**KF40 centering ring with O-ring: product brief**

**Who needs it and why**
- Laboratories and equipment builders join DN 40 vacuum pipework with KF40 flanges and a hinged clamp.
- Each joint needs a centering ring with an O-ring. It is opened often, and a poor seal costs hours of leak hunting.

**What it must fit**
- ISO 2861 KF40 flanges: recess 41.2 mm diameter, 2.5 mm deep; flat face outside it; rim 55 mm diameter.
- The customer's existing clamp, tightened by hand without torque control.
- Closed gap between flange faces: 3.9 ±0.1 mm, however hard the nut is tightened by hand.

**Targets**
- Keep the nominal 40 mm pipe bore clear.
- Hold the two flange bores in line within 0.4 mm.
- Stay inside the 55 mm rim before the clamp closes.
- Work down to 1e-7 mbar, with a helium leak below 1e-7 mbar·l/s.
- Withstand nitrogen backfill to 1.2 bar absolute.
- Work from -5 °C and survive baking at 150 °C.
- Tolerate air, nitrogen and pump oil vapour.

**Handling and service**
- Goes in as one unit, either face first, also on horizontal pipes.
- A worn seal is changed by hand on site; the rest is reused.
- A common catalogue O-ring must serve as a spare.
- Users also stock black nitrile seals that cannot be baked. Ours must be told apart at a glance.

**Volume and cost**
- 30,000 a year.
- Factory cost of at most €4, cleaned and bagged.

Materials, processes and suppliers are open.

---

**What the joint asks for**

The flanges fix most of the space. Two recesses of 2.5 mm and a 3.9 mm gap leave 8.9 mm between recess floors. The pipe bore is 40 mm and the recess is 41.2 mm, so anything that enters the recess has 0.6 mm of radial room.

There are three load cases:
- Under vacuum, the atmosphere pushes the seal inward at 0.1 MPa.
- During backfill, 0.02 MPa pushes it outward.
- While the clamp closes, an uncontrolled force pulls the flanges together.

**Decisions**

1. **Metal stops the flanges and rubber seals them.** An all-rubber gasket with moulded lips would be one piece, but its thickness would follow the nut. A rigid web between the faces sets the gap, and the O-ring stands proud of it. The web is 3.9 mm thick, held to ±0.05 mm.

2. **The rubber is separate from the metal.** Bonding it on would stop it rolling, but a worn seal would then scrap the metal. A stretched O-ring holds itself and comes off by hand.

3. **One T-shaped section, the same both ways up.** A sleeve runs through the middle and its ends form the two lips. With a 40.26 mm bore and 41 mm outside diameter, the lip wall is (41 - 40.26) / 2 = 0.37 mm. The lips are held to +0/-0.06 mm. At the smallest lip each flange can shift (41.2 - 40.94) / 2 = 0.13 mm, so the two bores are at most 0.26 mm out of line. A 40 mm ring bore, pushed that far to one side, would overlap the pipe bore by 0.13 mm. The ring's bore is therefore 40 + 2 x 0.13 = 40.26 mm, held to +0.05/-0 mm.

4. **The lips guide before the rubber touches.** Overall height is 8 mm, so each lip is (8 - 3.9) / 2 = 2.05 mm high and stays 0.45 mm off the recess floor. The fitted rubber stands 0.7 mm proud of the web. When a flange first meets it, the lip is already 1.35 mm into the recess. A lip 1 mm shorter would be only 0.35 mm in, all of it on the lead-in cone. That cone is 0.4 mm long and takes 0.15 mm off each side.

5. **A 5.33 mm cord.** Fitted, it thins to about 5.3 mm, and the web stops the squeeze at (5.3 - 3.9) / 5.3 = 26%. With ±0.13 mm on the cord and the web's tolerance, it stays between about 23 and 29%. A 5 mm cord gives 22% at nominal size, but a 4.87 mm cord on a 3.95 mm web gives under 19%. I want at least 20% for a joint that is baked and reopened.

6. **A hollow seat, not a flat groove.** The seat has a root diameter of 42 mm and a radius of 2.65 mm, which matches the fitted cord. A flat-floored groove of the same width and depth would leave about 0.7 mm² of empty section beside the unclamped cord. Gas trapped in any corner that the squeezed rubber did not fill would bleed slowly into the vacuum.

7. **Rims that hold but stay blunt.** The web is 43.3 mm across, so its rims stand 0.65 mm above the seat root and keep the O-ring from rolling off. Each rim is 0.21 mm wide, including a 0.1 mm edge break. At 43.7 mm the hollow would leave almost no rim width, only a knife edge against the rubber.

8. **A free O-ring bore of 41.4 mm.** It stretches 42 / 41.4 - 1 = 1.4% on the seat. With ±0.4 mm from moulding, the largest bore is 41.8 mm and still grips. A 42 mm bore could come out loose. Fitting over the rim takes a brief 4.6% stretch. The catalogue AS568-326 (40.64 x 5.33 mm) also fits, at 3.3% stretch, so it is the spare. Our own moulding carries less permanent stretch.

9. **No outer support ring.** At 0.02 MPa of overpressure, the hoop stress in the cord is about 0.02 x 47.3 x 3.9 / (2 x 22) = 0.08 MPa, ignoring friction at the flanges. That does not justify a second metal ring under a €4 limit. There is also little room for one inside the 55 mm rim.

10. **Stainless steel 304 and green FKM.** The gases are mild, so 304 is enough and the dearer 316L is not needed. Free-cutting grades contain sulphur, which outgasses. Plastic would creep under the clamp during a bake. FKM at 75 Shore A takes 150 °C and pump oil; nitrile soon hardens at that temperature. Green separates it from the black seals.

11. **Lip roots sunk into the stop faces.** Standing on the face, the 0.1 mm radius at each lip's root would fill the nominal radial gap. A sharp-edged recess pushed fully to one side would ride on it, and the gap there could reach 3.95 + 2 x 0.1 = 4.15 mm if both flanges did. The flanges are the customer's, so the ring gives way: the radius lies in a groove 0.3 mm wide and 0.15 mm deep. That leaves each stop face (43.3 - 41) / 2 - 0.3 - 0.1 = 0.75 mm wide.

**Air load on the steel**

Taking the rubber out to the flange rim, the air pushes inward with 0.1 x 55 x 3.9 = 21 N across a diameter. Two ring sections of 5.7 mm² carry it at under 2 MPa, which is negligible.

**Making 30,000 a year**

- **Ring stock:** annealed seamless tube, 45 x 3 mm. Over the ring's 8 mm length, tube weighs about 25 g and solid bar about 100 g. The cost limit decides for tube.
- **Ring, first set-up:** bore, both lip diameters, both stop faces and the seat are turned in one chucking, so they run true to each other. A round insert traces the seat, and a 0.3 mm grooving tool with 0.1 mm corners sinks the lip roots. The ring is then parted off.
- **Ring, second set-up:** the parted end is faced and given its lead-in and bore edge break. A collet grips the front lip over a plug, because a 0.37 mm wall would go out of round.
- **Ring finish:** tumbled, passivated and washed for vacuum. Burrs would cut the rubber.
- **O-ring:** compression moulded at 180 °C between two plates, four at a time. The parting line lies at mid-height, on the inner and outer diameters, away from the two sealing bands. Each impression is enlarged for 2% shrinkage. The O-ring is deflashed frozen, post-cured and washed.
- **Bought in:** tube, rubber compound and bags.

**Putting it together**

1. Lay the clean ring on one lip.
2. Ease the O-ring down over the upper lip and the web's rim until it snaps into the seat.
3. Work out any twist and check that it stands equally proud on both sides.
4. Leak test samples between standard flanges, then bag each unit.

**Check against the brief**

| Target | Verdict |
|---|---|
| Recess 41.2 x 2.5 mm | The lips enter it, at most 41 mm across and 2.05 mm high; their root radii end 0.15 - 0.1 = 0.05 mm below the stop faces, clear of a sharp-edged recess; full seating is to be tested |
| Gap 3.9 ±0.1 mm at any hand tightening | To be tested with the nut hard down; the web is made to 3.85 to 3.95 mm, and the lip roots, 0.05 mm below its faces, do not hold a flange off it |
| 40 mm nominal bore | Met: the ring's bore is at least 40.26 mm, so pushed 0.13 mm to either side it still leaves 40.26 - 2 x 0.13 = 40 mm clear |
| Bores in line within 0.4 mm | Met: 0.26 mm at worst, with both recesses at 41.2 mm |
| Inside 55 mm before clamping | Met: 52.6 mm fitted |
| 1e-7 mbar; leak below 1e-7 mbar·l/s | To be tested |
| Backfill to 1.2 bar absolute | To be tested |
| -5 °C to 150 °C bake | Within FKM's range of about -15 to 200 °C; set after baking to be tested |
| Air, nitrogen, oil vapour | Met by both materials |
| One unit, either face first, also on horizontal pipes | Met: symmetrical, and the O-ring grips at all tolerances; on a horizontal pipe the unit must be held by hand until the second flange is on |
| Seal changed by hand, catalogue spare | Spare met: AS568-326, ordered in green FKM, fits at 3.3% stretch; whether the ring stays round through a change by hand is to be tested |
| Told apart from black seals | Met: green |
| 30,000 a year | Processes suit it; at five minutes a cure, a single impression would need 2,500 press hours, and the mould's four need 2,500 / 4 = 625 |
| €4 | Not costed; tube stock, 304 and the missing outer ring serve it |

**Weak spots**

- Nothing backs the cord from outside, so this is not a pressure joint.
- The steel between bore and seat root is (42 - 40.26) / 2 = 0.87 mm thick, and the stop faces, only 0.75 mm wide, overhang it. This is why the gap needs a test with the nut hard down.
- Clamped, the rubber bulges to roughly 54 to 55 mm across. Room inside the clamp is to be tested.
- Loose on a bench, the ring is easily bent. With a section modulus of 0.73 mm³ and a yield strength of 210 MPa, I estimate that a squeeze of about 3.14 x 0.73 x 210 / 20.6 = 23 N across it starts to yield the rims; this is still to be tested. Fingers can squeeze harder than that, so the annealed tube must give way to cold-drawn tube. At a yield strength of 600 MPa, the limit rises to about 23 x 600 / 210 = 66 N. A hard grip can still exceed that, so the bag must also warn against squeezing the ring.

**To be done next**

Run the test with the nut hard down and the other tests named above, settle the stronger tube, and cost the unit, cleaned and bagged, against €4. All this comes before release.

design.py (build123d, millimetres) builds the pieces and their assembly, and ends with product, the parts list, where each made piece names the folder of its shop programs. Its other words: bodies: what moves as one, the first standing still; joins: how the copies of a body hold; order: each copy with the way it comes from, and how far; part_of: the larger machine; yearly: how many are made in a year; spec: the ratings, loads, sizes and flows of such a product.

FILE: design.py
"""KF40 centering ring with O-ring: the seal between two ISO 2861 vacuum flanges."""
from build123d import *


# Centering ring
BORE_D = 40.26  # +0.05/-0: clears the 40 mm pipe bore even with the ring 0.13 to one side
HEIGHT = 8
LIP_D = 41  # ISO 2861 KF40: enters the flange's recess, 41.2 x 2.5 deep
LIP_UNDER = 0.06  # the lips are held to h9
LEAD_IN_L, LEAD_IN_W = 0.4, 0.15  # a cone of about 20 degrees leads each lip into its recess
WEB_T = 3.9  # ISO 2861: the metal stop between the flange faces
WEB_D = 43.3
SEAT_D = 42
SEAT_R = 2.65  # hollow that backs the cord against the atmosphere
ROOT_R = 0.1
SINK_W, SINK_DEPTH = 0.3, 0.15  # groove that sinks each lip's root radius below the stop face, clear of a sharp-edged recess
EDGE_BREAK = 0.1

# O-ring of green FKM, 75 Shore A, drawn as moulded: 0.3 a side into the seat that it grips
FREE_BORE = 41.4  # stretched 1.4% on the seat, which also takes an AS568-326 (40.64 x 5.33) as a spare
FREE_CORD = 5.33
O_RING_D = FREE_BORE + 2 * FREE_CORD


def make_centering_ring():
    with BuildPart() as ring:
        # T section: a sleeve whose ends are the lips, and the web round its middle
        with BuildSketch(Plane.XZ) as section:
            with Locations((BORE_D / 2, 0)):
                Rectangle((LIP_D - BORE_D) / 2, HEIGHT, align=(Align.MIN, Align.CENTER))
                Rectangle((WEB_D - BORE_D) / 2, WEB_T - 2 * SINK_DEPTH, align=(Align.MIN, Align.CENTER))
            # Stop faces, which start outside the sunk lip roots
            with Locations((WEB_D / 2, 0)):
                Rectangle((WEB_D - LIP_D) / 2 - SINK_W, WEB_T, align=(Align.MAX, Align.CENTER))
            columns = section.vertices().group_by(Axis.X)
            fillet(columns[1].sort_by(Axis.Y)[1:3] + columns[2].sort_by(Axis.Y)[1:3], ROOT_R)
            bore_ends, *_, web_rims = section.vertices().group_by(Axis.X)
            chamfer(bore_ends + web_rims, EDGE_BREAK)
            # Seat of the O-ring
            with Locations((SEAT_D / 2 + SEAT_R, 0)):
                Circle(SEAT_R, mode=Mode.SUBTRACT)
        revolve(axis=Axis.Z)
        # Lead-in of each lip
        for side in (0, -1):
            end = ring.faces().filter_by(Plane.XY).sort_by(Axis.Z)[side]
            chamfer(end.outer_wire().edges(), LEAD_IN_W, LEAD_IN_L, reference=end)
    return ring.part


def make_o_ring():
    with BuildPart() as o_ring:
        with BuildSketch(Plane.XZ):
            with Locations(((FREE_BORE + FREE_CORD) / 2, 0)):
                Circle(FREE_CORD / 2)
        revolve(axis=Axis.Z)
    return o_ring.part


if __name__ == "__main__":
    assembly = Compound(children=[
        Location((0, 0, HEIGHT / 2)) * make_centering_ring(),  # Centering ring-1
        Location((0, 0, HEIGHT / 2)) * make_o_ring(),  # O-ring-1
    ])

product = {
    "name": "KF40 centering ring with O-ring",
    "yearly": 30000,
    "part_of": "KF40 vacuum flange joint",
    "pieces": {
        "Centering ring": {"folder": "centering_ring", "material": "stainless steel 304", "finish": "bright stainless steel"},
        "O-ring": {"folder": "o_ring", "material": "rubber FKM", "finish": "#9bb48c rubber"},
    },
    "bodies": {"ring": ["Centering ring-1", "O-ring-1"]},
    "joins": [["O-ring-1", "Centering ring-1", "snap"]],
    "order": [
        {"put": ["Centering ring-1"]},
        {"put": ["O-ring-1"], "from": [0, 0, 1], "travel": HEIGHT},
    ],
    "spec": {
        "size": [O_RING_D, O_RING_D, HEIGHT],
        "grams": 12,
        "mates": [
            ["Centering ring-1", "KF40 ring", [0, 0, (HEIGHT + WEB_T) / 2], [0, 0, 1]],
            ["Centering ring-1", "KF40 ring", [0, 0, (HEIGHT - WEB_T) / 2], [0, 0, -1]],
        ],
        "vacuum": ["Centering ring-1", "O-ring-1"],  # between two clamped flanges; the cord's outer half is in air
        "wetted": ["Centering ring-1", "O-ring-1"],
        "meets": ["air", "N2", "pump oil vapour"],
        "mbar": 1e-7,
        "bar": 1,  # the atmosphere, from outside
        "bake_c": 150,
        "range_c": [-5, 200],  # over 150 for short spells only
    },
}
